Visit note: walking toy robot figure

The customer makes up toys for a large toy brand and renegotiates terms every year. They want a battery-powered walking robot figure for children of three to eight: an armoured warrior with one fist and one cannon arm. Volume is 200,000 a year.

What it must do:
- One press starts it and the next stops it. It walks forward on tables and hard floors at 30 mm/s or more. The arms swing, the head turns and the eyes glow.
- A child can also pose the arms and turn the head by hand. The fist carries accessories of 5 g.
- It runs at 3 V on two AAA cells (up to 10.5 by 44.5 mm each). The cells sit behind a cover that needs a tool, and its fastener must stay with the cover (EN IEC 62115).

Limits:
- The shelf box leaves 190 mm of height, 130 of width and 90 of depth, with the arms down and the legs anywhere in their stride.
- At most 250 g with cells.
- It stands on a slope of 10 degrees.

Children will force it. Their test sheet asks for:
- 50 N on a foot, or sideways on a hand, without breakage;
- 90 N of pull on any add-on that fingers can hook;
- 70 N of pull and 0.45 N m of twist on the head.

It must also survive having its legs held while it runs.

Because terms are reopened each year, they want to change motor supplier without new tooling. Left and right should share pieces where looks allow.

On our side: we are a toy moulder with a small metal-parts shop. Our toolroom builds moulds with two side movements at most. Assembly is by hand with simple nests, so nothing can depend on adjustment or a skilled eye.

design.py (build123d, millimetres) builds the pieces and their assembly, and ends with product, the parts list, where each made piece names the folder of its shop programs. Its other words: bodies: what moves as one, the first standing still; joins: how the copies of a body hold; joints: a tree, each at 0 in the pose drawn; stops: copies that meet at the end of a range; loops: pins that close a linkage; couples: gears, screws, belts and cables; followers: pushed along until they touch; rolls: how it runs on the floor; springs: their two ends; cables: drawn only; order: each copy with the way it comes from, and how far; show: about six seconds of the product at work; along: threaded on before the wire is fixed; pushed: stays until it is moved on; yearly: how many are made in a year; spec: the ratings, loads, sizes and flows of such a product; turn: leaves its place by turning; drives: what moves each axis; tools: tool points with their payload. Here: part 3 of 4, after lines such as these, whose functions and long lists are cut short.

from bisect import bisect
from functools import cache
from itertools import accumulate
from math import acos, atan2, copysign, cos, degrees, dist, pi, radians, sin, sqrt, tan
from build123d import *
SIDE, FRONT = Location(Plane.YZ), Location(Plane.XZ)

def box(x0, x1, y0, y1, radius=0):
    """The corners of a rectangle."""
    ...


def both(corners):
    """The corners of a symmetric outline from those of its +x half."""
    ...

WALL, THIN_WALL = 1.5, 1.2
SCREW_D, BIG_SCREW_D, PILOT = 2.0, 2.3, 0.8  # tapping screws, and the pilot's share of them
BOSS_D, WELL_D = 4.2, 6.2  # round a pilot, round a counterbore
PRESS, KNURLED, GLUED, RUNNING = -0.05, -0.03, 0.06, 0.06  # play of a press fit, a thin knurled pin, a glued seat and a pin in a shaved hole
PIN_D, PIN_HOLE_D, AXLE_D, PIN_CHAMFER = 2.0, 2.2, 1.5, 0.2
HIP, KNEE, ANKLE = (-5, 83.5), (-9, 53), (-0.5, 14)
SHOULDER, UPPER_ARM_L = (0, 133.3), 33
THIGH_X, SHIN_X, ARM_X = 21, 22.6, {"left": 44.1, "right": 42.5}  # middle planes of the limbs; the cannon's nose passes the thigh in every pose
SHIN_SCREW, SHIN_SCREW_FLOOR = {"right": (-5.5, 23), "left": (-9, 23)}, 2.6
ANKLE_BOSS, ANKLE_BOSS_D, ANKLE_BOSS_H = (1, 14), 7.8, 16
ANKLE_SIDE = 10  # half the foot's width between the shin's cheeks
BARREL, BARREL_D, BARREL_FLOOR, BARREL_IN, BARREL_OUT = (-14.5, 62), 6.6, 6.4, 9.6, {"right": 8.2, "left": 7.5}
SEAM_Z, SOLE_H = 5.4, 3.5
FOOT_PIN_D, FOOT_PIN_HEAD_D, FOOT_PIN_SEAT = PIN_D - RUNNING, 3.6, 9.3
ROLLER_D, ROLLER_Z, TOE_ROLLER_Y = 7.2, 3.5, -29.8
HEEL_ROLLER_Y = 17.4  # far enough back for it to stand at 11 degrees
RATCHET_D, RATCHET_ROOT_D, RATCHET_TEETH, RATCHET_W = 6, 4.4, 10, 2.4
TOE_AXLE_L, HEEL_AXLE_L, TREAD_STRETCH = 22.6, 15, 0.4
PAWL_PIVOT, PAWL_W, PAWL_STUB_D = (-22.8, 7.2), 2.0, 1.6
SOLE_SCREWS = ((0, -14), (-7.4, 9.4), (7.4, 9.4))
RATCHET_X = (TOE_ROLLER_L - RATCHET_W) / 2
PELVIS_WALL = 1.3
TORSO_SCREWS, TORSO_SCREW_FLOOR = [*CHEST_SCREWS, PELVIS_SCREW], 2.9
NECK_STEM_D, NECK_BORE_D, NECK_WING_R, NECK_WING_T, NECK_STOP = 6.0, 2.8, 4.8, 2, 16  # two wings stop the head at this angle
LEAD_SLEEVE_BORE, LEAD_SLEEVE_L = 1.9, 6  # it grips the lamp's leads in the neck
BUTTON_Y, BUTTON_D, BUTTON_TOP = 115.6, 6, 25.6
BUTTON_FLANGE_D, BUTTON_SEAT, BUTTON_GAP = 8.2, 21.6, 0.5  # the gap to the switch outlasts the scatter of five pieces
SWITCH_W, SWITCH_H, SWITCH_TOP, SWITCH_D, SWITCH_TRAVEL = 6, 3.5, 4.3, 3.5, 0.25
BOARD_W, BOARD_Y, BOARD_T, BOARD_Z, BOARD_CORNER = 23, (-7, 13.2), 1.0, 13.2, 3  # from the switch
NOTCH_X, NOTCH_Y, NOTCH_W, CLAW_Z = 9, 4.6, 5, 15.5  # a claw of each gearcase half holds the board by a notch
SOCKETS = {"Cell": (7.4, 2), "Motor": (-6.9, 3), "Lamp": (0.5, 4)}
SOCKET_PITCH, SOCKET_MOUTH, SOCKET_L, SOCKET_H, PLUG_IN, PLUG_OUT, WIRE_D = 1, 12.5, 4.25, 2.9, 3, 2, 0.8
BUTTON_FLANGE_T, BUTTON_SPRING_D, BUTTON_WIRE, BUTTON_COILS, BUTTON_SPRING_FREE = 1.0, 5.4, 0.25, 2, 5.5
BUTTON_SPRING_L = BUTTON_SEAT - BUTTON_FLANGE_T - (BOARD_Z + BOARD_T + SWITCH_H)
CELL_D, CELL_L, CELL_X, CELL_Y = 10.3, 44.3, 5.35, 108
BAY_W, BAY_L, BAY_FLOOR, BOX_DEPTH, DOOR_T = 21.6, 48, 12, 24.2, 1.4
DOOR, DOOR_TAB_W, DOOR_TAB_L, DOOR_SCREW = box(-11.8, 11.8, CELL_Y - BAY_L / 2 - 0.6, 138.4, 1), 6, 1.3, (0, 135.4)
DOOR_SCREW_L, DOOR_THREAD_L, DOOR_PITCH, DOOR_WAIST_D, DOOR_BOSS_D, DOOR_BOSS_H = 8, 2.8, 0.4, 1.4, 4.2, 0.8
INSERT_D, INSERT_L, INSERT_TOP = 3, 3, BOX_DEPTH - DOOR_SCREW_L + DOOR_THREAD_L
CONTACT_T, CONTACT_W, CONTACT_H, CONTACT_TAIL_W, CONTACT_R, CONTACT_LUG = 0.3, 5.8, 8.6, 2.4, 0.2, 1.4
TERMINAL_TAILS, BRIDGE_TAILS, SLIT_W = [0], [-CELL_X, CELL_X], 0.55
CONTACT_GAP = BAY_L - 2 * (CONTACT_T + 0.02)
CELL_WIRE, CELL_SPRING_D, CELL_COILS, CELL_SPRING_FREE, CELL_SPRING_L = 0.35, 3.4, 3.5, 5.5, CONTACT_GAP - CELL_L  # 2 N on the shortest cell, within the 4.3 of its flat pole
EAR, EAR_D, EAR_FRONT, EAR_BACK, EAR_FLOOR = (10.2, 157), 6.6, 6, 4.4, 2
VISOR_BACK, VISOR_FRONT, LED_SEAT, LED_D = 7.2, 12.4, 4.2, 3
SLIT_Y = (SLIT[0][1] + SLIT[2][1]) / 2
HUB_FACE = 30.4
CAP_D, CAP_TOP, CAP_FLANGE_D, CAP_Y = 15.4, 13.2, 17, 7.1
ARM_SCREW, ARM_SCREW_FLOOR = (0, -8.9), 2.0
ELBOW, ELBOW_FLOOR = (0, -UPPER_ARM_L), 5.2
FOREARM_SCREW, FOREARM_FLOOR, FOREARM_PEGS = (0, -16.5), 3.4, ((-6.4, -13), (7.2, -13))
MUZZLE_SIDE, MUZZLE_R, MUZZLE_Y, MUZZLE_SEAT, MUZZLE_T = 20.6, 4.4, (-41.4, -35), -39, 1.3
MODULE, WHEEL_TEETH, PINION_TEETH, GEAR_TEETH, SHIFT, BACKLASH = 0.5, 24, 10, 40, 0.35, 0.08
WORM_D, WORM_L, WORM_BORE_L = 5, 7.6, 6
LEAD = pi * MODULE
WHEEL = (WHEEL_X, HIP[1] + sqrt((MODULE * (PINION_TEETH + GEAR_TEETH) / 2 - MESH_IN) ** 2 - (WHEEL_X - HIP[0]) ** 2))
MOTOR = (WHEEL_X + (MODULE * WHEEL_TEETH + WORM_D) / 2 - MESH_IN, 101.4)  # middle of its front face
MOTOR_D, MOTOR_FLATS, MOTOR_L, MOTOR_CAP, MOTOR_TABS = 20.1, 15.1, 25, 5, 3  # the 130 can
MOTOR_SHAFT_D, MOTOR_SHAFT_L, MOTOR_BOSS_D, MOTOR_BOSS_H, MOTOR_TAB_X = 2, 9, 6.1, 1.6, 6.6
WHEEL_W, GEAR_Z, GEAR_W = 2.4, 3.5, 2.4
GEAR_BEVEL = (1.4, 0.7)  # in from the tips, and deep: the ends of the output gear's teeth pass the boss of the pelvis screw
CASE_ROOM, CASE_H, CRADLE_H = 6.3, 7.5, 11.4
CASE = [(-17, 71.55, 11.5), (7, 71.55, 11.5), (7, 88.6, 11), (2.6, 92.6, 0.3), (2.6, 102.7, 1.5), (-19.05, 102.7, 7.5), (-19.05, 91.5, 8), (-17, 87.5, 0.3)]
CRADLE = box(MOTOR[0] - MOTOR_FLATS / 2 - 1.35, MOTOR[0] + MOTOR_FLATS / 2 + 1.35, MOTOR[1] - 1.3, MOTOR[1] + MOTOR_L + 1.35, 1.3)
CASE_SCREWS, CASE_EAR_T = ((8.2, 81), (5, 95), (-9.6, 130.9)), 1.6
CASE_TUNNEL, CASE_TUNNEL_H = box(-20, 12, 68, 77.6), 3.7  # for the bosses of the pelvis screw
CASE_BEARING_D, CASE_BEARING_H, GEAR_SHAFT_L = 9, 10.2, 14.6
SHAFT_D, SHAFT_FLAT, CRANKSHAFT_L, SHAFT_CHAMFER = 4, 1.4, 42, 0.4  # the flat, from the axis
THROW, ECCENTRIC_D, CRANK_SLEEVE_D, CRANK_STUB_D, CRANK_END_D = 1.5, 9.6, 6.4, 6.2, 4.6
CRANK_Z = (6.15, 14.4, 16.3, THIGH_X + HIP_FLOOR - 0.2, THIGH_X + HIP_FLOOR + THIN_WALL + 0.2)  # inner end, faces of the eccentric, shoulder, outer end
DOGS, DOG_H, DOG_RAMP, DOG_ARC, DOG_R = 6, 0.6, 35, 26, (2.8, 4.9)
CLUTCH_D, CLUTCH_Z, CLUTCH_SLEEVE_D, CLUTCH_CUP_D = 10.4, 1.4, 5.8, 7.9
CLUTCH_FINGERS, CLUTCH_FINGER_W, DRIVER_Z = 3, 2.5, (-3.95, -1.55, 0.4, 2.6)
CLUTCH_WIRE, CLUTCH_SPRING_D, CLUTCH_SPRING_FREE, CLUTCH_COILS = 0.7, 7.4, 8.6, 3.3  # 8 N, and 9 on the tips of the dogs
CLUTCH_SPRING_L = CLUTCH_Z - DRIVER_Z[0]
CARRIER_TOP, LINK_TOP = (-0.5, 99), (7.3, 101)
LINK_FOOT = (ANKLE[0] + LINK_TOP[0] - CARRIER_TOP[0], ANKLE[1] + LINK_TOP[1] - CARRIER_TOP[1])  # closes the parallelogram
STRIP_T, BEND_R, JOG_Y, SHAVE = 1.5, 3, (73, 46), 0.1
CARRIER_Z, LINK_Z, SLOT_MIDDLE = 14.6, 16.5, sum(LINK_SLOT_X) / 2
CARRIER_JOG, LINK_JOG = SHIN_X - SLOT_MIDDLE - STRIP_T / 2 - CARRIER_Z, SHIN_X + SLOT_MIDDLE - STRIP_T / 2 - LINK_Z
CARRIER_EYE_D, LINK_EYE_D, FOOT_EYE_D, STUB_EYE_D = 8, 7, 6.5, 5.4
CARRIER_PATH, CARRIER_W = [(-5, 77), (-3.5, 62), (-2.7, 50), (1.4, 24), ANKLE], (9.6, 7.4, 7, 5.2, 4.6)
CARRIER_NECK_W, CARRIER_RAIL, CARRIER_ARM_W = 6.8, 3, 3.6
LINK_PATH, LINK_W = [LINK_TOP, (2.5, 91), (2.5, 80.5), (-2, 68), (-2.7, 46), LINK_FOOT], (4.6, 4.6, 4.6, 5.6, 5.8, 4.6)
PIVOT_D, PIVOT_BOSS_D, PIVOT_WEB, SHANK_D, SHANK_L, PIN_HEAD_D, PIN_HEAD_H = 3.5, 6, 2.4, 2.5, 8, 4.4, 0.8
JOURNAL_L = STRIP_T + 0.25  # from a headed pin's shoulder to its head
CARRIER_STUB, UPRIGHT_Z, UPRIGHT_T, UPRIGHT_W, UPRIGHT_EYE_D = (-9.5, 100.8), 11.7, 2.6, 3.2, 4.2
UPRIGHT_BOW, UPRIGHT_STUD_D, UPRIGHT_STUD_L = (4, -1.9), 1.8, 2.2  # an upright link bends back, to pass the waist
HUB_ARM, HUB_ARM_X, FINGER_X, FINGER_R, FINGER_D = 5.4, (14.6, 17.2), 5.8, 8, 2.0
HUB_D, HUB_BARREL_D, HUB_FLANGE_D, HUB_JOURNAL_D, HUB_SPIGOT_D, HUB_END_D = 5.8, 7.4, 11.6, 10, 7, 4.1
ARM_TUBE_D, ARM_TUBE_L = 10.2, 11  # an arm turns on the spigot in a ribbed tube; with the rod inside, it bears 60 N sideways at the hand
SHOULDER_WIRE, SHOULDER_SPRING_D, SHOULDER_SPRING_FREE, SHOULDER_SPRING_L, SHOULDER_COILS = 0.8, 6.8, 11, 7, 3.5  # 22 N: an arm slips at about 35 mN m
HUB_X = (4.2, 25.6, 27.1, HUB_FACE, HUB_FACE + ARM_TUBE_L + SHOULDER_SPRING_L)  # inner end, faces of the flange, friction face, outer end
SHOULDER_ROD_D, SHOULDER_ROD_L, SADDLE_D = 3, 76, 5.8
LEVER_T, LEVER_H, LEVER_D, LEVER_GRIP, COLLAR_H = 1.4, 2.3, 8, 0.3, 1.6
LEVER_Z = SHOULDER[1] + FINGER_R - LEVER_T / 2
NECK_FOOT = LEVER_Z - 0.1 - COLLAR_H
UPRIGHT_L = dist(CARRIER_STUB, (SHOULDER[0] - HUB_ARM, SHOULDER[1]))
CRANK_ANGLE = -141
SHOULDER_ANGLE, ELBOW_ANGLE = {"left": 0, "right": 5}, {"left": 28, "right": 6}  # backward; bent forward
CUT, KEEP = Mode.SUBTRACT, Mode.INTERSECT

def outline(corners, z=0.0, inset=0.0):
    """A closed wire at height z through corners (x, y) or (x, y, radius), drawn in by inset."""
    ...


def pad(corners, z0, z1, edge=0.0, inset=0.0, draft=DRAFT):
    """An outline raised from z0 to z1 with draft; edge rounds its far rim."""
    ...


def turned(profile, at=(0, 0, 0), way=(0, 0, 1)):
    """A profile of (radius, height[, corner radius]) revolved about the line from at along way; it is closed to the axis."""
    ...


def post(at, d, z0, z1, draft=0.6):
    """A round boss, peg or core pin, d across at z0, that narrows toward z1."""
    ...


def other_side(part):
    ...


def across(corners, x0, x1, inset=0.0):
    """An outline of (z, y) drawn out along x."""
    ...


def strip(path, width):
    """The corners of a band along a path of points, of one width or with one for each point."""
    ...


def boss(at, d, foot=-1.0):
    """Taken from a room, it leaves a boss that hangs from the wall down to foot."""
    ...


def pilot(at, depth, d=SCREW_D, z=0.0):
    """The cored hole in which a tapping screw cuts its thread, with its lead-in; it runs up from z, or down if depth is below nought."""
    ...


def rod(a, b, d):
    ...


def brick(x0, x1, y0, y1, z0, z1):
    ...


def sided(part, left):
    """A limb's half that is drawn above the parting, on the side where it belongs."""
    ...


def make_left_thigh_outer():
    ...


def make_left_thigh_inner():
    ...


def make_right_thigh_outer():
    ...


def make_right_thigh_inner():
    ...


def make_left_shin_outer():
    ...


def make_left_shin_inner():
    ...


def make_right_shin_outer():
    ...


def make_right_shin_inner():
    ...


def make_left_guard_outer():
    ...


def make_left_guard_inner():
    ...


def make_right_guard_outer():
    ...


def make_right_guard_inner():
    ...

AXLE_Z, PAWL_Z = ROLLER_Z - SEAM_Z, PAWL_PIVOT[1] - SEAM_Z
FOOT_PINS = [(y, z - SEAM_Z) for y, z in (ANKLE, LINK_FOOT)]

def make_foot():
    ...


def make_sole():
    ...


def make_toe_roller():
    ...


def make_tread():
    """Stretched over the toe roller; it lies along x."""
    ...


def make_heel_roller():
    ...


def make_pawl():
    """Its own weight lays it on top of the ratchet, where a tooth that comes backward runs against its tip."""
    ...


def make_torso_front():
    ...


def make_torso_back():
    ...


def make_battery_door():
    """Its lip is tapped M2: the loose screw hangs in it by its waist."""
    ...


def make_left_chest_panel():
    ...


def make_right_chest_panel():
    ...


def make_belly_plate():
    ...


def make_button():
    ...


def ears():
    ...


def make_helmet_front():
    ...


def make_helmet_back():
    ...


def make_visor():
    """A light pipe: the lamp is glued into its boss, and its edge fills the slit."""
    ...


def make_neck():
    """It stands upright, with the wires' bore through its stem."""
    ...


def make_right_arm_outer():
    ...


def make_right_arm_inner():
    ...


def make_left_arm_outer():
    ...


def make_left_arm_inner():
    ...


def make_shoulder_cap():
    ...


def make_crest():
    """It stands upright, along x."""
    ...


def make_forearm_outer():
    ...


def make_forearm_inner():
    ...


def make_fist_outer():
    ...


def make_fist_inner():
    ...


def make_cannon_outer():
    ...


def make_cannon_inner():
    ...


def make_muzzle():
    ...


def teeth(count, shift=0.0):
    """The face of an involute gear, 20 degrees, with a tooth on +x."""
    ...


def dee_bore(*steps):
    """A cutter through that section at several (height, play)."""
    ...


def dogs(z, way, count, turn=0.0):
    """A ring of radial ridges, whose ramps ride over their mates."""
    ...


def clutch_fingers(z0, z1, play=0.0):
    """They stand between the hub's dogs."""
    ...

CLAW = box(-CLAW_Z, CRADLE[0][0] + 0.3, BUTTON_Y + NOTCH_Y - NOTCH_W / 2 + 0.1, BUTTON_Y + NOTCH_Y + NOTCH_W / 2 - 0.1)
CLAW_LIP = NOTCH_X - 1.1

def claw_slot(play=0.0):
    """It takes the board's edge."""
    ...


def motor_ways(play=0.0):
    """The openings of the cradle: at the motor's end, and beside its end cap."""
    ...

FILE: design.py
def gearcase(left):
    x, y = MOTOR
    gear_room = post(HIP, MODULE * (GEAR_TEETH + 2 - 2 * SHIFT) + 0.9, 0, CASE_ROOM)
    with BuildPart() as half:
        add([pad(CASE, 0, CASE_H, 1.4, draft=0.6), pad(CRADLE, 0, CRADLE_H, 0.6, draft=0.6)])
        add([post(at, BOSS_D + 0.3, 0, 6 if left else CASE_EAR_T) for at in CASE_SCREWS])
        add([pad(strip([at, (at[0] + dx, at[1] + dy)], 3.6), 0, 5.8 if left else CASE_EAR_T - 0.1) for at, (dx, dy) in zip(CASE_SCREWS, ((-2.4, 0.4), (-3, 0), (0, -4)))])
        if left:  # a saddle holds the middle of the shoulder rod
            r = SHOULDER_ROD_D / 2 + 0.03
            add([post(SHOULDER, SADDLE_D, 0, HUB_X[0] - 0.4), pad(strip([CASE_SCREWS[2], SHOULDER], 3.6), 0, HUB_X[0] - 0.6)])
            add(turned([(r + 0.4, -0.1), (r + 0.04, 0.3), (r, HUB_X[0] - 0.3)], (*SHOULDER, 0)), mode=CUT)
        else:
            add(post(CASE_SCREWS[0], BOSS_D + 0.1, CASE_EAR_T, CASE_H + 0.1, -0.6), mode=CUT)
            gear_room = gear_room.cut(boss(CASE_SCREWS[0], WELL_D + 0.3))
        add([post(HIP, CASE_BEARING_D, CASE_H - 0.2, CASE_BEARING_H), post(WHEEL, 4.4, CASE_H - 0.2, 8.4)])
        pivots = ((CARRIER_TOP, CARRIER_Z - 0.1), (LINK_TOP, LINK_Z - 0.1))
        add([*(post(at, PIVOT_BOSS_D, 0, z, 0.55) for at, z in pivots), pad(strip([CARRIER_TOP, LINK_TOP], PIVOT_WEB + 0.3), 0, CARRIER_Z - 0.4, draft=0.55)])
        add([pad(box(-BOARD_Z + 0.03, CRADLE[0][0] + 0.3, BUTTON_Y + dy - 0.7, BUTTON_Y + dy + 0.7), 0, CLAW_LIP, draft=0.55) for dy in (-3.5, NOTCH_Y + 4.5)])
        add(pad(CLAW, CLAW_LIP, CRADLE_H - 0.6, draft=0.6))
        add(claw_slot(), mode=CUT)
        add([gear_room, post(WHEEL, MODULE * (WHEEL_TEETH + 2) + 0.9, 0, CASE_ROOM), pad(box(x - 3.6, x + 3.6, y - 11.4, y - 1.2), 0, 3.7), pad(box(x - MOTOR_FLATS / 2 - 0.35, x - 4.6, y - 3, y + 1), 0, CASE_ROOM + 0.1)], mode=CUT)
        add([pad(box(x - MOTOR_FLATS / 2, x + MOTOR_FLATS / 2, y, y + MOTOR_L), 0, MOTOR_D / 2 + 0.1, inset=-0.12, draft=0.55), rod((x, y - 2, 0), (x, y + 1, 0), MOTOR_BOSS_D + 0.1)], mode=CUT)
        add([*motor_ways(), pad(CASE_TUNNEL, 0, CASE_TUNNEL_H)], mode=CUT)
        if not left:
            add([post(WHEEL, 4, CASE_ROOM + 0.1, WHEEL_W / 2 + 0.15)])
        r, mouth, grip = CRANK_SLEEVE_D / 2 + 0.1, SHANK_D / 2, (SHANK_D + PRESS) / 2
        add([turned([(r, 5.5), (r + 0.05, CASE_BEARING_H - 0.3), (r + 0.45, CASE_BEARING_H + 0.1)], (*HIP, 0)), post(WHEEL, PIN_D + 0.12, 0, GEAR_SHAFT_L / 2 + 0.1), post(LINK_TOP, SHANK_D, 0, 6.6)], mode=CUT)
        add([turned([(mouth + 0.2, 0), (mouth, 0.3), (mouth, 3), (grip, 5.6), (grip, SHANK_L + 0.4)], (*at, z), (0, 0, -1)) for at, z in pivots], mode=CUT)
        add([pilot(at, 5) if left else post(at, SCREW_D + 0.2, -1, 3, 0) for at in CASE_SCREWS], mode=CUT)
    return sided(half.part, left)


def make_left_gearcase():
    return gearcase(True)


def make_right_gearcase():
    return gearcase(False)


def make_worm():
    """Single start, right hand; it lies along x, with its bore at x = 0."""
    tip, root = WORM_D / 2 + MODULE, WORM_D / 2 - 1.25 * MODULE
    wide = lambda r: (LEAD / 2 + BACKLASH) / 2 + (r - WORM_D / 2) * tan(radians(20))
    section = Face(Wire.make_polygon([(r, 0, s * wide(r)) for r, s in ((root, -1), (tip + 0.1, -1), (tip + 0.1, 1), (root, 1))]))
    groove = Solid.sweep(section, Wire([Edge.make_helix(LEAD, LEAD, WORM_D / 2)]), is_frenet=True)
    with BuildPart() as worm:
        add(SIDE * Rot(0, 0, 45) * turned([(tip - 0.6, 0), (tip, 0.6), (tip, WORM_L - 0.6), (tip - 0.6, WORM_L)]))
        for k in range(-1, 6):
            add(SIDE * Pos(0, 0, k * LEAD) * groove, mode=CUT)
        add(turned([(MOTOR_SHAFT_D / 2 + 0.2, 0), (MOTOR_SHAFT_D / 2 + PRESS / 2, 0.3), (MOTOR_SHAFT_D / 2 + PRESS / 2, WORM_BORE_L + 0.3)], way=(1, 0, 0)), mode=CUT)
    return worm.part


def make_worm_wheel():
    """The worm's wheel and the pinion, in one."""
    with BuildPart() as wheel:
        with BuildSketch():
            add(teeth(WHEEL_TEETH))
        extrude(amount=WHEEL_W / 2, both=True)
        with BuildSketch(Plane.XY.offset(WHEEL_W / 2)):
            add(teeth(PINION_TEETH, SHIFT))
        extrude(amount=CASE_ROOM - 0.15 - WHEEL_W / 2)
        add(post((0, 0), PIN_D + 0.3, -WHEEL_W / 2, CASE_ROOM, 0.55), mode=CUT)
    return wheel.part


def make_output_gear():
    tip, (run, deep) = MODULE * (GEAR_TEETH / 2 + 1 - SHIFT), GEAR_BEVEL
    with BuildPart() as gear:
        with BuildSketch(Plane.XY.offset(GEAR_Z)):
            add(teeth(GEAR_TEETH, -SHIFT))
        extrude(amount=GEAR_W)
        add(turned([(tip - 2 * run, GEAR_Z - deep), (tip + run, GEAR_Z + 2 * deep), (tip + run, CASE_ROOM)]), mode=KEEP)
        add([post((0, 0), 8, GEAR_Z + GEAR_W, CRANK_Z[0]), *dogs(GEAR_Z, -1, DOGS)])
        with BuildSketch(Plane.XY.offset(GEAR_Z + GEAR_W)):
            Circle(8)
            Circle(5.2, mode=CUT)
        extrude(amount=-0.9, mode=CUT)
        Cylinder(SHAFT_D / 2 + 0.08, 20, mode=CUT)
    return gear.part


def make_clutch_hub():
    """Its round bore carries no torque: the dogs take that from the gear, and the notches in its rim pass it to the driver."""
    r, foot = CLUTCH_SLEEVE_D / 2, DRIVER_Z[1] + DOG_H + 0.35
    with BuildPart() as hub:
        add(turned([(r - 0.05, foot), (r, CLUTCH_Z), (CLUTCH_D / 2, CLUTCH_Z), (CLUTCH_D / 2, GEAR_Z - DOG_H)]))
        add(dogs(GEAR_Z - DOG_H, 1, CLUTCH_FINGERS, DOG_ARC))
        add([post((0, 0), SHAFT_D + 0.18, GEAR_Z, foot - 0.1, -0.55), *clutch_fingers(CLUTCH_Z - 0.1, GEAR_Z, 0.2)], mode=CUT)
    return hub.part


def make_clutch_driver():
    """A cup round the spring, keyed to the crankshaft's flat; it does not slide. The hub slides on its three fingers."""
    seat, sleeve, rim, tip = DRIVER_Z
    foot, r = -CRANK_Z[0], CLUTCH_SLEEVE_D / 2
    with BuildPart() as driver:
        add(post((0, 0), CLUTCH_D + 0.1, foot, tip, 0.55))
        add(post((0, 0), CLUTCH_D + 1, rim, tip + 1, 0).cut(*clutch_fingers(rim, tip + 1)), mode=CUT)
        add(post((0, 0), CLUTCH_CUP_D - 0.1, seat, tip + 1, -0.55), mode=CUT)
        add(turned([(r, seat), (r - 0.03, sleeve - 0.3), (r - 0.2, sleeve)]))
        add(dee_bore((foot - 0.1, 0.7), (foot + 0.3, 0.1), (sleeve, 0.03)), mode=CUT)
    return driver.part


def make_crank():
    """An eccentric between two journals. Its bore fits the shaft one way only, with the flat square to the throw: turned end for end,
    the second crank stands half a turn from the first. It is pressed on until the shaft bottoms."""
    z0, z1, z2, z3, z4 = CRANK_Z
    r, floor = CRANK_STUB_D / 2, CRANKSHAFT_L / 2
    with BuildPart() as crank:
        add([turned([(CRANK_SLEEVE_D / 2 - 0.3, z0), (CRANK_SLEEVE_D / 2 - 0.07, z0 + 0.3), (CRANK_SLEEVE_D / 2 + 0.01, z1)]), post((THROW, 0), ECCENTRIC_D, z1, z2, 0)])
        add(turned([(r + 0.06, z2), (r - 0.02, z3 - 0.3), (r - 0.3, z3), (CRANK_END_D / 2 + 0.02, z3), (CRANK_END_D / 2, z4)]))
        add([dee_bore((z0 - 0.1, 0.6), (z0 + 0.3, 0.14), (floor - 5, PRESS), (floor, PRESS)), pilot((0, 0), floor - z4 - 0.1, z=z4)], mode=CUT)
    return crank.part


# ---------------------------------------------------------------- links
def jogged(face, z, jog):
    """A flat link that two bends lead outward, on its way from the hip to the middle of the leg."""
    top, foot = JOG_Y
    lead, outside = STRIP_T * tan(atan2(jog, top - foot) / 2), BEND_R + STRIP_T
    near = [(z, 110), (z, top, outside), (z + jog, foot, BEND_R), (z + jog, 5)]
    far = [(z + jog + STRIP_T, 5), (z + jog + STRIP_T, foot + lead, outside), (z + STRIP_T, top + lead, BEND_R), (z + STRIP_T, 110)]
    with BuildPart() as link:
        extrude(face, amount=30, dir=(0, 0, 1))
        add(across(near + far, -30, 30), mode=KEEP)
    return link.part


def band(path, width):
    """The face of a strip, with easy curves between its ends."""
    corners = strip(path, width)
    return Face(outline([corner if k % len(path) in (0, len(path) - 1) else (*corner, 12) for k, corner in enumerate(corners)]))


def rounded(face):
    """The same face with a radius in each inside corner of its outline, as a punch wants."""
    return Face(face.outer_wire().offset_2d(STRIP_T).offset_2d(-STRIP_T), face.inner_wires())


CARRIER_HOLES = ((CARRIER_TOP, PIVOT_D), (ANKLE, PIN_D), (CARRIER_STUB, UPRIGHT_STUD_D + 0.2))
LINK_HOLES = ((LINK_TOP, PIVOT_D), (LINK_FOOT, PIN_D))
SLOT_W, SLOT_L = ECCENTRIC_D + 0.2, 2 * THROW + 0.4  # between the centres of its ends


def carrier_blank():
    """It carries the robot's weight; the eccentric runs, greased, in its slot."""
    lean = degrees(atan2(HIP[0] - CARRIER_TOP[0], CARRIER_TOP[1] - HIP[1]))
    with BuildSketch() as plan:
        add([band(CARRIER_PATH, CARRIER_W), band([CARRIER_TOP, HIP], CARRIER_NECK_W), band([CARRIER_TOP, CARRIER_STUB], CARRIER_ARM_W)])
        for (at, _), eye in zip(CARRIER_HOLES, (CARRIER_EYE_D, FOOT_EYE_D, STUB_EYE_D)):
            with Locations(at):
                Circle(eye / 2)
        with Locations(Pos(*HIP) * Rot(0, 0, lean)):
            SlotCenterToCenter(SLOT_L, SLOT_W + 2 * CARRIER_RAIL, rotation=90)
            SlotCenterToCenter(SLOT_L, SLOT_W, rotation=90, mode=CUT)
    return rounded(plan.face())


def link_blank():
    """With the carrier it keeps the body upright on the foot."""
    with BuildSketch() as plan:
        add(band(LINK_PATH, LINK_W))
        for (at, _), eye in zip(LINK_HOLES, (LINK_EYE_D, FOOT_EYE_D)):
            with Locations(at):
                Circle(eye / 2)
    return rounded(plan.face())


def pierced(part, holes):
    with BuildPart() as link:
        add(part)
        add([post(at, d, 10, 30, 0) for at, d in holes], mode=CUT)
    return link.part


def carrier():
    return pierced(jogged(carrier_blank(), CARRIER_Z, CARRIER_JOG), CARRIER_HOLES)


def levelling_link():
    return pierced(jogged(link_blank(), LINK_Z, LINK_JOG), LINK_HOLES)


def make_left_carrier():
    return carrier()


def make_right_carrier():
    return other_side(carrier())


def make_left_levelling_link():
    return levelling_link()


def make_right_levelling_link():
    return other_side(levelling_link())


def make_upright_link():
    """Its studs stand in the carrier and in the hub's arm, and the wall of the motor's cradle keeps them there. Turned over, it serves the other side."""
    run, bow = UPRIGHT_BOW
    ends, r = ((0, 0), (UPRIGHT_L, 0)), UPRIGHT_STUD_D / 2
    with BuildPart() as link:
        with BuildSketch():
            add(Face(outline(strip([ends[0], (run, bow), (UPRIGHT_L - run, bow), ends[1]], UPRIGHT_W))))
            with Locations(*ends):
                Circle(UPRIGHT_EYE_D / 2)
        extrude(amount=UPRIGHT_T)
        add([turned([(r, 0), (r, UPRIGHT_STUD_L - 0.3), (r - 0.3, UPRIGHT_STUD_L)], (*at, UPRIGHT_T)) for at in ends])
    return link.part


def shoulder_hub(finger):
    """It lies along x, with its crank arm forward; the left one has a finger on top, which turns the head."""
    x0, x1, x2, x3, x4 = HUB_X
    (a0, a1), step, r = HUB_ARM_X, HUB_FACE + ARM_TUBE_L - THIN_WALL - 0.3, HUB_SPIGOT_D / 2
    inside = [(0, x0 - 0.1), (HUB_D / 2, x0), (HUB_D / 2, a0 + 0.1), (HUB_BARREL_D / 2, a0 + 0.7), (HUB_BARREL_D / 2, x1, 0.8), (HUB_FLANGE_D / 2, x1 + 0.1), (HUB_FLANGE_D / 2, x2 - 0.03), (HUB_JOURNAL_D / 2, x2)]
    outside = [(HUB_JOURNAL_D / 2, x3 - 0.03), (r + 0.1, x3, 0.5), (r, step - 0.4), (r - 0.4, step - 0.03), (HUB_END_D / 2 + 0.03, step, 0.3), (HUB_END_D / 2 - 0.03, x4)]
    eye, stud, bore = UPRIGHT_EYE_D / 2, UPRIGHT_STUD_D / 2 + 0.1, SHOULDER_ROD_D / 2 + 0.06
    with BuildPart() as hub:
        add(turned(inside + outside, way=(1, 0, 0)))
        if finger:
            add(turned([(FINGER_D / 2 + 0.3, 2), (FINGER_D / 2, FINGER_R - 1.4), (FINGER_D / 2, FINGER_R + 1.2, 0.4), (0, FINGER_R + 1.2)], (FINGER_X, 0, 0)))
        add([turned([(0, a0 - 0.04), (eye, a0), (eye, a1), (0, a1 + 0.04)], (0, -HUB_ARM, 0), (1, 0, 0)), brick(a0 + 0.2, a1 - 0.2, -HUB_ARM, -2, -1.6, 1.6)])
        add(turned([(stud + 0.4, a0 - 0.1), (stud, a0 + 0.3), (stud, a1 + 0.1)], (0, -HUB_ARM, 0), (1, 0, 0)), mode=CUT)
        add(turned([(bore + 0.45, x0 - 0.2), (bore, x0 + 0.3), (bore, SHOULDER_ROD_L / 2 + 0.2)], way=(1, 0, 0)), mode=CUT)
        add(Plane((x4, 0, 0), z_dir=(-1, 0, 0)) * pilot((0, 0), x4 - SHOULDER_ROD_L / 2), mode=CUT)
    return hub.part


def make_left_shoulder_hub():
    return shoulder_hub(True)


def make_right_shoulder_hub():
    return shoulder_hub(False)


def make_chest_lever():
    """A slit ring that grips the neck, and slips when the head is turned by hand; the left hub's finger works in its fork."""
    with BuildPart() as lever:
        with BuildSketch():
            Rectangle(FINGER_X + 2, FINGER_D + 3.4, align=(Align.MIN, Align.CENTER))
            with Locations((FINGER_X + 1.3, 0)):
                SlotOverall(5.4, FINGER_D + 0.32, mode=CUT)
        extrude(amount=LEVER_T)
        Cylinder(LEVER_D / 2, LEVER_H, align=(Align.CENTER, Align.CENTER, Align.MIN))
        with BuildSketch():
            Circle((NECK_STEM_D - 0.05 - LEVER_GRIP) / 2)
            Rectangle(LEVER_D, 1, align=(Align.MAX, Align.CENTER))
        extrude(amount=LEVER_H, mode=CUT)
    return lever.part


def make_neck_collar():
    """Glued on the end of the neck's stem, it keeps the lever on and the head in the torso."""
    return washer(NECK_STEM_D, LEVER_D + 0.2, COLLAR_H)


# ---------------------------------------------------------------- pins, springs, contacts and board
def pin(d, length):
    with BuildPart() as wire:
        Cylinder(d / 2, length)
        chamfer(wire.edges().filter_by(GeomType.CIRCLE), PIN_CHAMFER)
    return wire.part


def make_gear_shaft():
    return pin(PIN_D, GEAR_SHAFT_L)


def make_shoulder_rod():
    return pin(SHOULDER_ROD_D, SHOULDER_ROD_L)


def foot_pin(tip, tail=0.0):
    """The profile of a pin whose head bears in the side of the foot; tail is the height at which it ends if it goes on beyond."""
    r, head, top, c = FOOT_PIN_D / 2, FOOT_PIN_HEAD_D / 2, FOOT_PIN_SEAT + PIN_HEAD_H - 0.1, PIN_CHAMFER
    return [(r - 2 * c, -tip), (r, 3 * c - tip), (r, FOOT_PIN_SEAT), (head, FOOT_PIN_SEAT, 0.15), (head, top, 0.2), *([(r, top), (r, tail - c), (r - c, tail)] if tail else [(0, top)])]


ANKLE_PIN, HEEL_PIN = foot_pin(ANKLE_BOSS_H - 1.7, ANKLE_BOSS_H - 1.7), foot_pin(ANKLE_SIDE - 0.1)
# Its shoulder stops on the gearcase's boss, and leaves the link free under the head
HEADED_PIN = [(SHANK_D / 2 - 0.25, -SHANK_L), (SHANK_D / 2, 0.4 - SHANK_L), (SHANK_D / 2, 0), ((PIVOT_D - RUNNING) / 2, 0, 0.1), ((PIVOT_D - RUNNING) / 2, JOURNAL_L),
              (PIN_HEAD_D / 2, JOURNAL_L, 0.15), (PIN_HEAD_D / 2, JOURNAL_L + PIN_HEAD_H, 0.3), (0, JOURNAL_L + PIN_HEAD_H)]


def formed_pin(profile):
    with BuildPart() as headed:
        add(turned(profile))
    return headed.part


def make_ankle_pin():
    return formed_pin(ANKLE_PIN)


def make_heel_pin():
    return formed_pin(HEEL_PIN)


def make_toe_axle():
    return pin(AXLE_D, TOE_AXLE_L)


def make_heel_axle():
    return pin(AXLE_D, HEEL_AXLE_L)


def make_crankshaft():
    """One flat runs its whole length. Its ends are knurled, and so hold the cranks against the clutch spring."""
    with BuildPart() as shaft:
        Cylinder(SHAFT_D / 2, CRANKSHAFT_L)
        chamfer(shaft.edges().filter_by(GeomType.CIRCLE), SHAFT_CHAMFER)
        with Locations((0, SHAFT_FLAT)):
            Box(SHAFT_D, SHAFT_D, CRANKSHAFT_L, align=(Align.CENTER, Align.MIN, Align.CENTER), mode=CUT)
    return shaft.part


def make_headed_pin():
    return formed_pin(HEADED_PIN)


def coil(outer, wire, length):
    with BuildPart() as spring:
        with BuildSketch():
            Circle(outer / 2)
            Circle(outer / 2 - wire, mode=CUT)
        extrude(amount=length)
    return spring.part


def make_clutch_spring():
    return coil(CLUTCH_SPRING_D, CLUTCH_WIRE, CLUTCH_SPRING_L)


def make_shoulder_spring():
    return coil(SHOULDER_SPRING_D, SHOULDER_WIRE, SHOULDER_SPRING_L)


def make_cell_spring():
    return coil(CELL_SPRING_D, CELL_WIRE, CELL_SPRING_L)

def make_button_spring():
    return coil(BUTTON_SPRING_D, BUTTON_WIRE, BUTTON_SPRING_L)


def contact(tails, bent=True):
    """A plate that stands on the bay's floor along +y and faces +z; its tails pass through the floor and are bent over behind it."""
    half, t, r = max(tails) + CONTACT_W / 2, CONTACT_T, CONTACT_R
    knee = r - PELVIS_WALL - 0.02
    with BuildPart() as plate:
        with BuildSketch():
            RectangleRounded(2 * half, CONTACT_H, 0.5, align=(Align.CENTER, Align.MIN))
        extrude(amount=t)
        with BuildSketch(Plane.YZ) as side:
            with BuildLine():
                if bent:
                    FilletPolyline((0.1, t / 2), (knee - r - t / 2, t / 2), (knee - r - t / 2, t + r + CONTACT_LUG), radius=r + t / 2)
                else:
                    Line((0.1, t / 2), (knee - pi / 2 * (r + t / 2) - CONTACT_LUG, t / 2))
            trace(line_width=t)
        for x in tails:
            extrude(Pos(x, 0, 0) * side.sketch, amount=CONTACT_TAIL_W / 2, both=True)
    return plate.part


def make_battery_terminal():
    return contact(TERMINAL_TAILS)


def make_battery_bridge():
    return contact(BRIDGE_TAILS)


BOARD = both([(BOARD_W / 2 - BOARD_CORNER, BOARD_Y[0]), (BOARD_W / 2, BOARD_Y[0] + BOARD_CORNER), (BOARD_W / 2, NOTCH_Y - NOTCH_W / 2), (NOTCH_X, NOTCH_Y - NOTCH_W / 2, 0.5),
              (NOTCH_X, NOTCH_Y + NOTCH_W / 2, 0.5), (BOARD_W / 2, NOTCH_Y + NOTCH_W / 2), (BOARD_W / 2, BOARD_Y[1])])


def make_board():
    with BuildPart() as board:
        with BuildSketch():
            add(Face(outline(BOARD)))
        extrude(amount=BOARD_T)
    return board.part


# ---------------------------------------------------------------- bought parts
def motor_can(width, top, length):
    flat = (MOTOR_FLATS + width - MOTOR_D) / 2
    return post((0, 0), width, top, top - length, 0) & brick(-width, width, -flat, flat, top - length, top)


def make_motor():
    with BuildPart() as motor:
        add(motor_can(MOTOR_D, 0, MOTOR_L - MOTOR_CAP))
        fillet(motor.faces().sort_by(Axis.Z)[-1].edges(), 0.9)
        add(motor_can(MOTOR_D - 1, MOTOR_CAP - MOTOR_L, MOTOR_CAP))
        add([post((0, 0), MOTOR_BOSS_D, 0, MOTOR_BOSS_H, 0), post((0, 0), MOTOR_BOSS_D, -MOTOR_L, -MOTOR_L - MOTOR_TABS / 2, 0)])
        Cylinder(MOTOR_SHAFT_D / 2 + 0.02, 2 * MOTOR_BOSS_H + 2, mode=CUT)
        with Locations(*((s * MOTOR_TAB_X, 0, -MOTOR_L - MOTOR_TABS / 2) for s in (-1, 1))):
            Box(0.4, 2, MOTOR_TABS)
    return motor.part


def make_motor_shaft():
    return turned([(MOTOR_SHAFT_D / 2, -MOTOR_BOSS_H - 0.9), (MOTOR_SHAFT_D / 2, MOTOR_SHAFT_L - 0.2), (MOTOR_SHAFT_D / 2 - 0.2, MOTOR_SHAFT_L)])


def make_switch():
    with BuildPart() as switch:
        Box(SWITCH_W, SWITCH_W, SWITCH_H, align=(Align.CENTER, Align.CENTER, Align.MIN))
        add([brick(-4.5, 4.5, y - 0.35, y + 0.35, 0, 0.3) for y in (-2.25, 2.25)])
        add(post((0, 0), SWITCH_D + 0.2, SWITCH_H, SWITCH_H - 1.3, 0), mode=CUT)
    return switch.part


def make_switch_plunger():
    return turned([(SWITCH_D / 2, SWITCH_H - 0.8), (SWITCH_D / 2, SWITCH_TOP - 0.15), (SWITCH_D / 2 - 0.15, SWITCH_TOP)])


def plug_nose(ways, play=0.0):
    """Its rib lets it into the socket one way up only, and its sides hold it there."""
    half = ((ways + 1) * SOCKET_PITCH + play) / 2
    return [brick(-half, half, -PLUG_IN, 0, 0.5, SOCKET_H - 0.7), brick(-half, 0.5 - half, -PLUG_IN, 0, SOCKET_H - 0.7, SOCKET_H - 0.35)]


def board_socket(ways):
    """It lies on the board, with its mouth at y = 0."""
    with BuildPart() as housing:
        Box((ways + 2) * SOCKET_PITCH, SOCKET_L, SOCKET_H, align=(Align.CENTER, Align.MAX, Align.MIN))
        add(plug_nose(ways, PRESS), mode=CUT)
    return housing.part


def plug(ways):
    with BuildPart() as housing:
        with Locations((0, 0, 0.1)):
            Box((ways + 2) * SOCKET_PITCH, PLUG_OUT, SOCKET_H - 0.1, align=(Align.CENTER, Align.MIN, Align.MIN))
        add(plug_nose(ways))
    return housing.part


def make_cell():
    r = CELL_D / 2
    return turned([(r - 0.4, 0), (r, 0.5), (r, CELL_L - 1.7), (r - 0.4, CELL_L - 1.2), (1.85, CELL_L - 1.2), (1.85, CELL_L)])


def make_lamp():
    with BuildPart() as lamp:
        add(turned([(1.9, 0), (1.9, 1), (LED_D / 2, 1), (LED_D / 2, 5.16, 1.45), (0, 5.16)]))
        add([brick(x - 0.25, x + 0.25, -0.25, 0.25, -4, 0) for x in (-1.27, 1.27)])
    return lamp.part


def make_lead_sleeve():
    return washer(LEAD_SLEEVE_BORE, NECK_BORE_D - GLUED / 2, LEAD_SLEEVE_L)


def tapping_screw(d, length):
    with BuildPart() as screw:
        add(turned([(0.1 * d, -length), (d / 2, 0.8 * d - length), (d / 2, 0), (0.95 * d, 0), (0.95 * d, 0.48 * d), (0.65 * d, 0.83 * d)]))
        add([Rot(0, 0, a) * across([(0.35 * d, -0.15 * d), (d, -0.6 * d), (d, 0.6 * d), (0.35 * d, 0.15 * d)], -0.11 * d, 0.11 * d) for a in (0, 90)], mode=CUT)
    return screw.part


def make_door_screw():
    d, waist, neck = SCREW_D, DOOR_WAIST_D / 2, DOOR_THREAD_L - DOOR_SCREW_L
    with BuildPart() as screw:
        add(turned([(d / 2 - 0.25, -DOOR_SCREW_L), (d / 2, 0.25 - DOOR_SCREW_L), (d / 2, neck), (waist, neck + 0.1), (waist, waist - d), (d, 0)]))
        add([Rot(0, 0, a) * across([(-0.45 * d, -0.15 * d), (0.1 * d, -0.6 * d), (0.1 * d, 0.6 * d), (-0.45 * d, 0.15 * d)], -0.11 * d, 0.11 * d) for a in (0, 90)], mode=CUT)
    return screw.part


def make_door_insert():
    with BuildPart() as insert:
        Cylinder(INSERT_D / 2, INSERT_L, align=(Align.CENTER, Align.CENTER, Align.MAX))
        Hole(SCREW_D / 2)
    return insert.part


def washer(bore, outer, thick):
    return coil(outer, (outer - bore) / 2, thick)


def bearing(a, b):
    return degrees(atan2(b[1] - a[1], b[0] - a[0]))


def toward(a, length, angle):
    return a[0] + length * cos(radians(angle)), a[1] + length * sin(radians(angle))


def meet(a, from_a, b, from_b, way):
    """Where two links that hang at a and b are pinned together."""
    gap = dist(a, b)
    return toward(a, from_a, bearing(a, b) + way * degrees(acos((from_a**2 + gap**2 - from_b**2) / (2 * from_a * gap))))


def hung(drawn, at, angle):
    """Moves the point drawn to at, and turns the piece about it."""
    return Pos(*at) * Rot(0, 0, angle) * Pos(-drawn[0], -drawn[1])


def stride(crank):
    """The places and angles of a leg whose eccentric points this way."""
    eccentric = toward(HIP, THROW, crank)
    swing = bearing(CARRIER_TOP, eccentric) - bearing(CARRIER_TOP, HIP)
    ankle = toward(CARRIER_TOP, dist(CARRIER_TOP, ANKLE), bearing(CARRIER_TOP, ANKLE) + swing)
    knee = meet(HIP, dist(HIP, KNEE), ankle, dist(KNEE, ANKLE), -1)
    stub = toward(CARRIER_TOP, dist(CARRIER_TOP, CARRIER_STUB), bearing(CARRIER_TOP, CARRIER_STUB) + swing)
    hub_pin = meet(stub, UPRIGHT_L, SHOULDER, HUB_ARM, 1)
    thigh, shank = bearing(HIP, knee) - bearing(HIP, KNEE), bearing(knee, ankle) - bearing(KNEE, ANKLE)
    hub = bearing(hub_pin, SHOULDER)
    return {"crank": crank, "eccentric": eccentric, "swing": swing, "ankle point": ankle, "knee point": knee, "stub": stub, "hub pin": hub_pin, "hub": hub,
            "upright": bearing(stub, hub_pin) - swing, "hip": thigh, "shank": shank, "knee": shank - thigh, "ankle": -shank, "neck": -degrees(atan2(FINGER_R * sin(radians(hub)), FINGER_X))}


SIDES = {"left": 1, "right": -1}
LEG = {"left": stride(CRANK_ANGLE), "right": stride(CRANK_ANGLE + 180)}


def travel(hand, key, way=1):
    """The range that one turn of the crank gives a joint, from where it stands."""
    values = [way * (stride(a)[key] - LEG[hand][key]) for a in range(360)]
    return [round(min(values) - 0.7), round(max(values) + 0.7)]


def point(x, at):
    return [x, *at]


def facing(frame, at, z):
    """The place of a screw or washer whose face lies at z and looks away from the parting."""
    return frame * Pos(*at, z) * Rot(180 * (z < 0), 0, 0)


THIGH_AT = {h: Pos(s * THIGH_X, 0, 0) * SIDE * hung(HIP, HIP, LEG[h]["hip"]) for h, s in SIDES.items()}
SHIN_AT = {h: Pos(s * SHIN_X, 0, 0) * SIDE * hung(KNEE, LEG[h]["knee point"], LEG[h]["shank"]) for h, s in SIDES.items()}
FOOT_AT = {h: Pos(s * SHIN_X, LEG[h]["ankle point"][0] - ANKLE[0], LEG[h]["ankle point"][1] - ANKLE[1] + SEAM_Z) for h, s in SIDES.items()}
HUB_AT = {h: Pos(0, *SHOULDER) * Rot(LEG[h]["hub"], 0, 0) * Rot(0, 180 * (s < 0), 0) for h, s in SIDES.items()}
ARM_AT = {h: Pos(s * ARM_X[h], *SHOULDER) * SIDE * Rot(0, 0, SHOULDER_ANGLE[h]) for h, s in SIDES.items()}
FOREARM_AT = {h: ARM_AT[h] * Pos(*ELBOW) * Rot(0, 0, -ELBOW_ANGLE[h]) for h in SIDES}
NECK_AT = Rot(0, 0, LEG["left"]["neck"])
HEAD_AT, UPRIGHT, BOARD_AT = NECK_AT * FRONT, Rot(-90, 0, 0), FRONT * Pos(0, BUTTON_Y, BOARD_Z)
SHAFT_AT, SWITCH_AT = SIDE * Pos(*HIP) * Rot(0, 0, CRANK_ANGLE), BOARD_AT * Pos(0, 0, BOARD_T)
WHEEL_ANGLE = bearing(HIP, WHEEL) + 180 - (180 - (bearing(HIP, WHEEL) - CRANK_ANGLE) * GEAR_TEETH) / PINION_TEETH
WORM_TOP = MOTOR[1] - MOTOR_SHAFT_L + WORM_BORE_L
WORM_ANGLE = WHEEL_ANGLE * WHEEL_TEETH - 360 * (WORM_TOP - WHEEL[1]) / LEAD
CELL_AT = [Pos(s * CELL_X, BAY_FLOOR + CELL_D / 2 + 0.05, CELL_Y + s * CONTACT_GAP / 2) * Rot(180 * (s > 0), 0, 0) for s in (1, -1)]  # on the minus contacts
SOCKET_AT = {name: SWITCH_AT * Pos(x, SOCKET_MOUTH) for name, (x, _) in SOCKETS.items()}
UPRIGHT_AT = {h: SIDE * Pos(*LEG[h][a], s * UPRIGHT_Z) * Rot(0, 0, bearing(LEG[h]["stub"], LEG[h]["hub pin"])) * Rot(0, 180 * (s < 0), 0) for (h, s), a in zip(SIDES.items(), ("stub", "hub pin"))}
MOTOR_AT = Pos(0, *MOTOR) * Rot(180, 0, 0)
WORM_AT = Location(Plane((0, MOTOR[0], WORM_TOP), x_dir=(0, -1, 0), z_dir=(0, 0, -1))) * Rot(0, 0, WORM_ANGLE) * SIDE.inverse()


def in_foot(hand, x, y, z):
    return FOOT_AT[hand] * Pos(x, y, z) * SIDE


if __name__ == "__main__":
    screw, short_screw, long_screw, guard_screw = (tapping_screw(SCREW_D, length) for length in (6, 5, 8, 12))
    torso_screw, hip_washer, hub_washer = tapping_screw(BIG_SCREW_D, 8), washer(2.7, 6, 0.5), washer(2.7, 8, 0.8)
    foot, sole, toe_roller, tread, heel_roller, pawl, crank = make_foot(), make_sole(), make_toe_roller(), make_tread(), make_heel_roller(), make_pawl(), make_crank()
    ankle_pin, heel_pin, toe_axle, heel_axle, headed_pin = make_ankle_pin(), make_heel_pin(), make_toe_axle(), make_heel_axle(), make_headed_pin()
    cell, terminal, cell_spring, shoulder_spring, upright_link = make_cell(), make_battery_terminal(), make_cell_spring(), make_shoulder_spring(), make_upright_link()
    assembly = Compound(children=[
        FRONT * make_torso_front(),  # Torso front-1
        FRONT * make_torso_back(),  # Torso back-1
        FRONT * make_left_chest_panel(),  # Left chest panel-1
        FRONT * make_right_chest_panel(),  # Right chest panel-1
        FRONT * make_belly_plate(),  # Belly plate-1
        FRONT * Pos(0, BUTTON_Y, BUTTON_SEAT) * make_button(),  # Button-1
        SWITCH_AT * Pos(0, 0, SWITCH_H) * make_button_spring(),  # Button spring-1
        BOARD_AT * make_board(),  # Board-1
        SWITCH_AT * make_switch(),  # Switch-1
        SWITCH_AT * make_switch_plunger(),  # Switch plunger-1
        SOCKET_AT["Cell"] * board_socket(SOCKETS["Cell"][1]),  # Cell socket-1
        SOCKET_AT["Cell"] * plug(SOCKETS["Cell"][1]),  # Cell plug-1
        SOCKET_AT["Motor"] * board_socket(SOCKETS["Motor"][1]),  # Motor socket-1
        SOCKET_AT["Motor"] * plug(SOCKETS["Motor"][1]),  # Motor plug-1
        SOCKET_AT["Lamp"] * board_socket(SOCKETS["Lamp"][1]),  # Lamp socket-1
        SOCKET_AT["Lamp"] * plug(SOCKETS["Lamp"][1]),  # Lamp plug-1
        *[facing(FRONT, at, -TORSO_SCREW_FLOOR) * torso_screw for at in TORSO_SCREWS],  # Torso screw
        FRONT * Pos(0, 0, DOOR_T - BOX_DEPTH) * make_battery_door(),  # Battery door-1
        facing(FRONT, DOOR_SCREW, -BOX_DEPTH) * make_door_screw(),  # Door screw-1
        facing(FRONT, DOOR_SCREW, -INSERT_TOP) * make_door_insert(),  # Door insert-1
        *[Pos(s * CELL_X, BAY_FLOOR, CELL_Y + CONTACT_GAP / 2 + CONTACT_T) * Rot(0, 180, 0) * terminal for s in (1, -1)],  # Battery terminal
        Pos(0, BAY_FLOOR, CELL_Y - CONTACT_GAP / 2 - CONTACT_T) * make_battery_bridge(),  # Battery bridge-1
        *[at * cell_spring for at in CELL_AT],  # Cell spring
        *[at * Pos(0, 0, CELL_SPRING_L) * cell for at in CELL_AT],  # Cell
        SIDE * make_left_gearcase(),  # Left gearcase-1
        SIDE * make_right_gearcase(),  # Right gearcase-1
        *[facing(SIDE, at, -CASE_EAR_T) * screw for at in CASE_SCREWS],  # Gearcase screw
        MOTOR_AT * make_motor(),  # Motor-1
        MOTOR_AT * make_motor_shaft(),  # Motor shaft-1
        WORM_AT * make_worm(),  # Worm-1
        SIDE * Pos(*WHEEL) * make_gear_shaft(),  # Gear shaft-1
        SIDE * Pos(*WHEEL) * Rot(0, 0, WHEEL_ANGLE) * make_worm_wheel(),  # Worm wheel-1
        SHAFT_AT * make_crankshaft(),  # Crankshaft-1
        SHAFT_AT * make_output_gear(),  # Output gear-1
        SHAFT_AT * make_clutch_hub(),  # Clutch hub-1
        *[facing(SIDE, SHOULDER, s * (HUB_FACE + ARM_TUBE_L)) * shoulder_spring for s in SIDES.values()],  # Shoulder spring
        SHAFT_AT * Pos(0, 0, CLUTCH_Z - CLUTCH_SPRING_L) * make_clutch_spring(),  # Clutch spring-1
        SHAFT_AT * make_clutch_driver(),  # Clutch driver-1
        *[SHAFT_AT * Rot(0, 180 * (s < 0), 0) * crank for s in SIDES.values()],  # Crank
        *[facing(SIDE, HIP, s * CRANK_Z[4]) * hip_washer for s in SIDES.values()],  # Hip washer
        *[facing(SIDE, HIP, s * (CRANK_Z[4] + 0.5)) * short_screw for s in SIDES.values()],  # Hip screw
        SIDE * hung(CARRIER_TOP, CARRIER_TOP, LEG["left"]["swing"]) * make_left_carrier(),  # Left carrier-1
        SIDE * hung(CARRIER_TOP, CARRIER_TOP, LEG["right"]["swing"]) * make_right_carrier(),  # Right carrier-1
        SIDE * hung(LINK_TOP, LINK_TOP, LEG["left"]["swing"]) * make_left_levelling_link(),  # Left levelling link-1
        SIDE * hung(LINK_TOP, LINK_TOP, LEG["right"]["swing"]) * make_right_levelling_link(),  # Right levelling link-1
        *[facing(SIDE, at, s * (z - 0.1)) * headed_pin for s in SIDES.values() for at, z in ((CARRIER_TOP, CARRIER_Z), (LINK_TOP, LINK_Z))],  # Headed pin
        *[UPRIGHT_AT[h] * upright_link for h in SIDES],  # Upright link
        THIGH_AT["left"] * make_left_thigh_outer(),  # Left thigh outer-1
        THIGH_AT["left"] * make_left_thigh_inner(),  # Left thigh inner-1
        THIGH_AT["right"] * make_right_thigh_outer(),  # Right thigh outer-1
        THIGH_AT["right"] * make_right_thigh_inner(),  # Right thigh inner-1
        SHIN_AT["left"] * make_left_shin_outer(),  # Left shin outer-1
        SHIN_AT["left"] * make_left_shin_inner(),  # Left shin inner-1
        SHIN_AT["right"] * make_right_shin_outer(),  # Right shin outer-1
        SHIN_AT["right"] * make_right_shin_inner(),  # Right shin inner-1
        *[facing(SHIN_AT[h], SHIN_SCREW[h], -s * SHIN_SCREW_FLOOR) * long_screw for h, s in SIDES.items()],  # Shin screw
        SHIN_AT["left"] * make_left_guard_outer(),  # Left guard outer-1
        SHIN_AT["left"] * make_left_guard_inner(),  # Left guard inner-1
        SHIN_AT["right"] * make_right_guard_outer(),  # Right guard outer-1
        SHIN_AT["right"] * make_right_guard_inner(),  # Right guard inner-1
        *[facing(SHIN_AT[h], BARREL, -s * BARREL_FLOOR) * guard_screw for h, s in SIDES.items()],  # Guard screw
        *[FOOT_AT[h] * foot for h in SIDES],  # Foot
        *[FOOT_AT[h] * sole for h in SIDES],  # Sole
        *[facing(FOOT_AT[h], at, -WALL) * screw for h in SIDES for at in SOLE_SCREWS],  # Sole screw
        *[in_foot(h, 0, *FOOT_PINS[0]) * ankle_pin for h in SIDES],  # Ankle pin
        *[in_foot(h, 0, *FOOT_PINS[1]) * heel_pin for h in SIDES],  # Heel pin
        *[in_foot(h, 0, TOE_ROLLER_Y, AXLE_Z) * toe_axle for h in SIDES],  # Toe axle
        *[in_foot(h, 0, HEEL_ROLLER_Y, AXLE_Z) * heel_axle for h in SIDES],  # Heel axle
        *[in_foot(h, RATCHET_X - RATCHET_W / 2, TOE_ROLLER_Y, AXLE_Z) * Rot(0, 0, 90) * toe_roller for h in SIDES],  # Toe roller
        *[FOOT_AT[h] * Pos(RATCHET_X - RATCHET_W / 2, TOE_ROLLER_Y, AXLE_Z) * tread for h in SIDES],  # Tread
        *[in_foot(h, 0, HEEL_ROLLER_Y, AXLE_Z) * heel_roller for h in SIDES],  # Heel roller
        *[in_foot(h, RATCHET_X, PAWL_PIVOT[0], PAWL_Z) * pawl for h in SIDES],  # Pawl
        HUB_AT["left"] * make_left_shoulder_hub(),  # Left shoulder hub-1
        HUB_AT["right"] * make_right_shoulder_hub(),  # Right shoulder hub-1
        SIDE * Pos(*SHOULDER) * make_shoulder_rod(),  # Shoulder rod-1
        *[facing(SIDE, SHOULDER, s * HUB_X[4]) * hub_washer for s in SIDES.values()],  # Hub washer
        *[facing(SIDE, SHOULDER, s * (HUB_X[4] + 0.8)) * screw for s in SIDES.values()],  # Hub screw
        ARM_AT["left"] * make_left_arm_outer(),  # Left arm outer-1
        ARM_AT["left"] * make_left_arm_inner(),  # Left arm inner-1
        ARM_AT["left"] * Pos(0, CAP_Y) * UPRIGHT * make_shoulder_cap(),  # Shoulder cap-1
        ARM_AT["right"] * make_right_arm_outer(),  # Right arm outer-1
        ARM_AT["right"] * make_right_arm_inner(),  # Right arm inner-1
        ARM_AT["right"] * UPRIGHT * make_crest(),  # Crest-1
        *[facing(ARM_AT[h], ARM_SCREW, -s * ARM_SCREW_FLOOR) * long_screw for h, s in SIDES.items()],  # Arm screw
        *[facing(ARM_AT[h], ELBOW, -s * ELBOW_FLOOR) * long_screw for h, s in SIDES.items()],  # Elbow screw
        FOREARM_AT["right"] * make_forearm_outer(),  # Forearm outer-1
        FOREARM_AT["right"] * make_forearm_inner(),  # Forearm inner-1
        facing(FOREARM_AT["right"], FOREARM_SCREW, FOREARM_FLOOR) * long_screw,  # Forearm screw-1
        FOREARM_AT["right"] * make_fist_outer(),  # Fist outer-1
        FOREARM_AT["right"] * make_fist_inner(),  # Fist inner-1
        FOREARM_AT["left"] * make_cannon_outer(),  # Cannon outer-1
        FOREARM_AT["left"] * make_cannon_inner(),  # Cannon inner-1
        FOREARM_AT["left"] * Pos(0, MUZZLE_SEAT) * Rot(90, 0, 0) * make_muzzle(),  # Muzzle-1
        NECK_AT * make_neck(),  # Neck-1
        NECK_AT * Pos(0, 0, LEVER_Z) * make_chest_lever(),  # Chest lever-1
        NECK_AT * Pos(0, 0, NECK_FOOT) * make_neck_collar(),  # Neck collar-1
        NECK_AT * Pos(0, 0, NECK_FOOT) * make_lead_sleeve(),  # Lead sleeve-1
        HEAD_AT * make_helmet_front(),  # Helmet front-1
        HEAD_AT * make_helmet_back(),  # Helmet back-1
        HEAD_AT * Pos(0, SLIT_Y) * make_visor(),  # Visor-1
        HEAD_AT * Pos(0, SLIT_Y, LED_SEAT) * make_lamp(),  # Lamp-1
        *[facing(HEAD_AT, at, -EAR_FLOOR) * screw for at in ears()],  # Helmet screw
    ])


# ---------------------------------------------------------------- product
RED, GREY, DARK_GREY, TEAL = "#8c1626 plastic", "#77756f plastic", "#55534f plastic", "#17414d paint"
WHITE, BLACK = "#ecebe2 plastic", "#202020 plastic"
ABS, POM, NYLON = "ABS", "acetal (POM)", "PA6"
WIRE, BOLT_STEEL, STRIP = "cold-heading steel C10C", "bolt steel 23MnB4", "structural steel S355"
X, Y, Z = [1, 0, 0], [0, 1, 0], [0, 0, 1]
NUMBER = {"left": 1, "right": 2}  # of the copy on each side
FOREARM_INNER = {"left": "Cannon inner-1", "right": "Forearm inner-1"}


def made(material, finish, *names, **more):
    return {name: {"folder": name.lower().replace(" ", "_"), "material": material, "finish": finish, **more} for name in names}


def bought(what, *names, **more):
    return {name: {"bought": what, **more} for name in names}


def handed(*names):
    return [f"{hand} {name}" for name in names for hand in ("Left", "Right")]


def own(hand, *names):
    """The copies of these pieces on one side: a name in lower case has a left and a right piece."""
    return [f"{hand.title()} {name}-1" if name[0].islower() else f"{name}-{NUMBER[hand]}" for name in names]


def copies(name, *numbers):
    return [f"{name}-{k}" for k in numbers]


def several(hand, name, count):
    return copies(name, *range(count * (NUMBER[hand] - 1) + 1, count * NUMBER[hand] + 1))


def spot(frame, *at):
    return [round(v, 3) for v in (frame * Pos(*at)).position]


def hinge(name, on, moves, at, axis=X, **more):
    return {"name": name, "type": "hinge", "on": on, "moves": moves, "at": at, "axis": axis, **more}


def put(names, way=None, sign=1, travel=30, **more):
    return {"put": [names] if isinstance(names, str) else names, **({"from": [sign * v for v in way], "travel": travel} if way else {}), **more}


def group(name, *steps):
    return {"group": name, "steps": list(steps)}


def way_of(frame, *direction):
    return [round(a - b, 5) for a, b in zip((frame * Pos(*direction)).position, frame.position)]


def leg_bodies(h):
    return {f"{h} carrier": own(h, "carrier"), f"{h} link": own(h, "levelling link"), f"{h} thigh": own(h, "thigh outer", "thigh inner"),
            f"{h} shin": own(h, "shin outer", "shin inner", "guard outer", "guard inner", "Shin screw", "Guard screw"),
            f"{h} foot": own(h, "Foot", "Sole", "Ankle pin", "Heel pin", "Toe axle", "Heel axle") + several(h, "Sole screw", len(SOLE_SCREWS)),
            f"{h} toe roller": own(h, "Toe roller", "Tread"), f"{h} heel roller": own(h, "Heel roller"), f"{h} pawl": own(h, "Pawl"),
            f"{h} upright link": own(h, "Upright link"), f"{h} hub": own(h, "shoulder hub", "Shoulder spring", "Hub washer", "Hub screw")}


def leg_joints(h):
    s, leg = SIDES[h], LEG[h]
    # The thigh turns on the journals of its crank, which turns in the frame about the same axis
    return [hinge(f"{h} hip", "frame", f"{h} thigh", point(s * THIGH_X, HIP), range=travel(h, "hip")),
            hinge(f"{h} knee", f"{h} thigh", f"{h} shin", point(s * SHIN_X, leg["knee point"]), range=travel(h, "knee")),
            hinge(f"{h} ankle", f"{h} shin", f"{h} foot", point(s * SHIN_X, leg["ankle point"]), range=travel(h, "ankle")),
            hinge(f"{h} carrier", "frame", f"{h} carrier", point(s * (CARRIER_Z + STRIP_T / 2), CARRIER_TOP), range=travel(h, "swing")),
            hinge(f"{h} link", "frame", f"{h} link", point(s * (LINK_Z + STRIP_T / 2), LINK_TOP), range=travel(h, "swing")),
            hinge(f"{h} toe roller", f"{h} foot", f"{h} toe roller", spot(FOOT_AT[h], 0, TOE_ROLLER_Y, AXLE_Z)),
            hinge(f"{h} heel roller", f"{h} foot", f"{h} heel roller", spot(FOOT_AT[h], 0, HEEL_ROLLER_Y, AXLE_Z)),
            hinge(f"{h} pawl", f"{h} foot", f"{h} pawl", spot(FOOT_AT[h], RATCHET_X, PAWL_PIVOT[0], PAWL_Z), range=PAWL_RANGE)]


def leg_loops(h):
    s, leg = SIDES[h], LEG[h]
    slot = [0, *(round((a - b) / dist(CARRIER_TOP, leg["eccentric"]), 6) for a, b in zip(CARRIER_TOP, leg["eccentric"]))]
    return [{"between": [f"{h} carrier", "crank"], "type": "slot", "at": point(s * (CARRIER_Z + STRIP_T / 2), leg["eccentric"]), "axis": X, "along": slot},
            *({"between": [f"{h} {link}", f"{h} foot"], "at": spot(FOOT_AT[h], side * SLOT_MIDDLE, *at), "axis": X} for link, side, at in zip(("carrier", "link"), (-s, s), FOOT_PINS)),
            {"between": [f"{h} upright link", f"{h} hub"], "at": point(s * (HUB_ARM_X[0] + 1), leg["hub pin"]), "axis": X}]
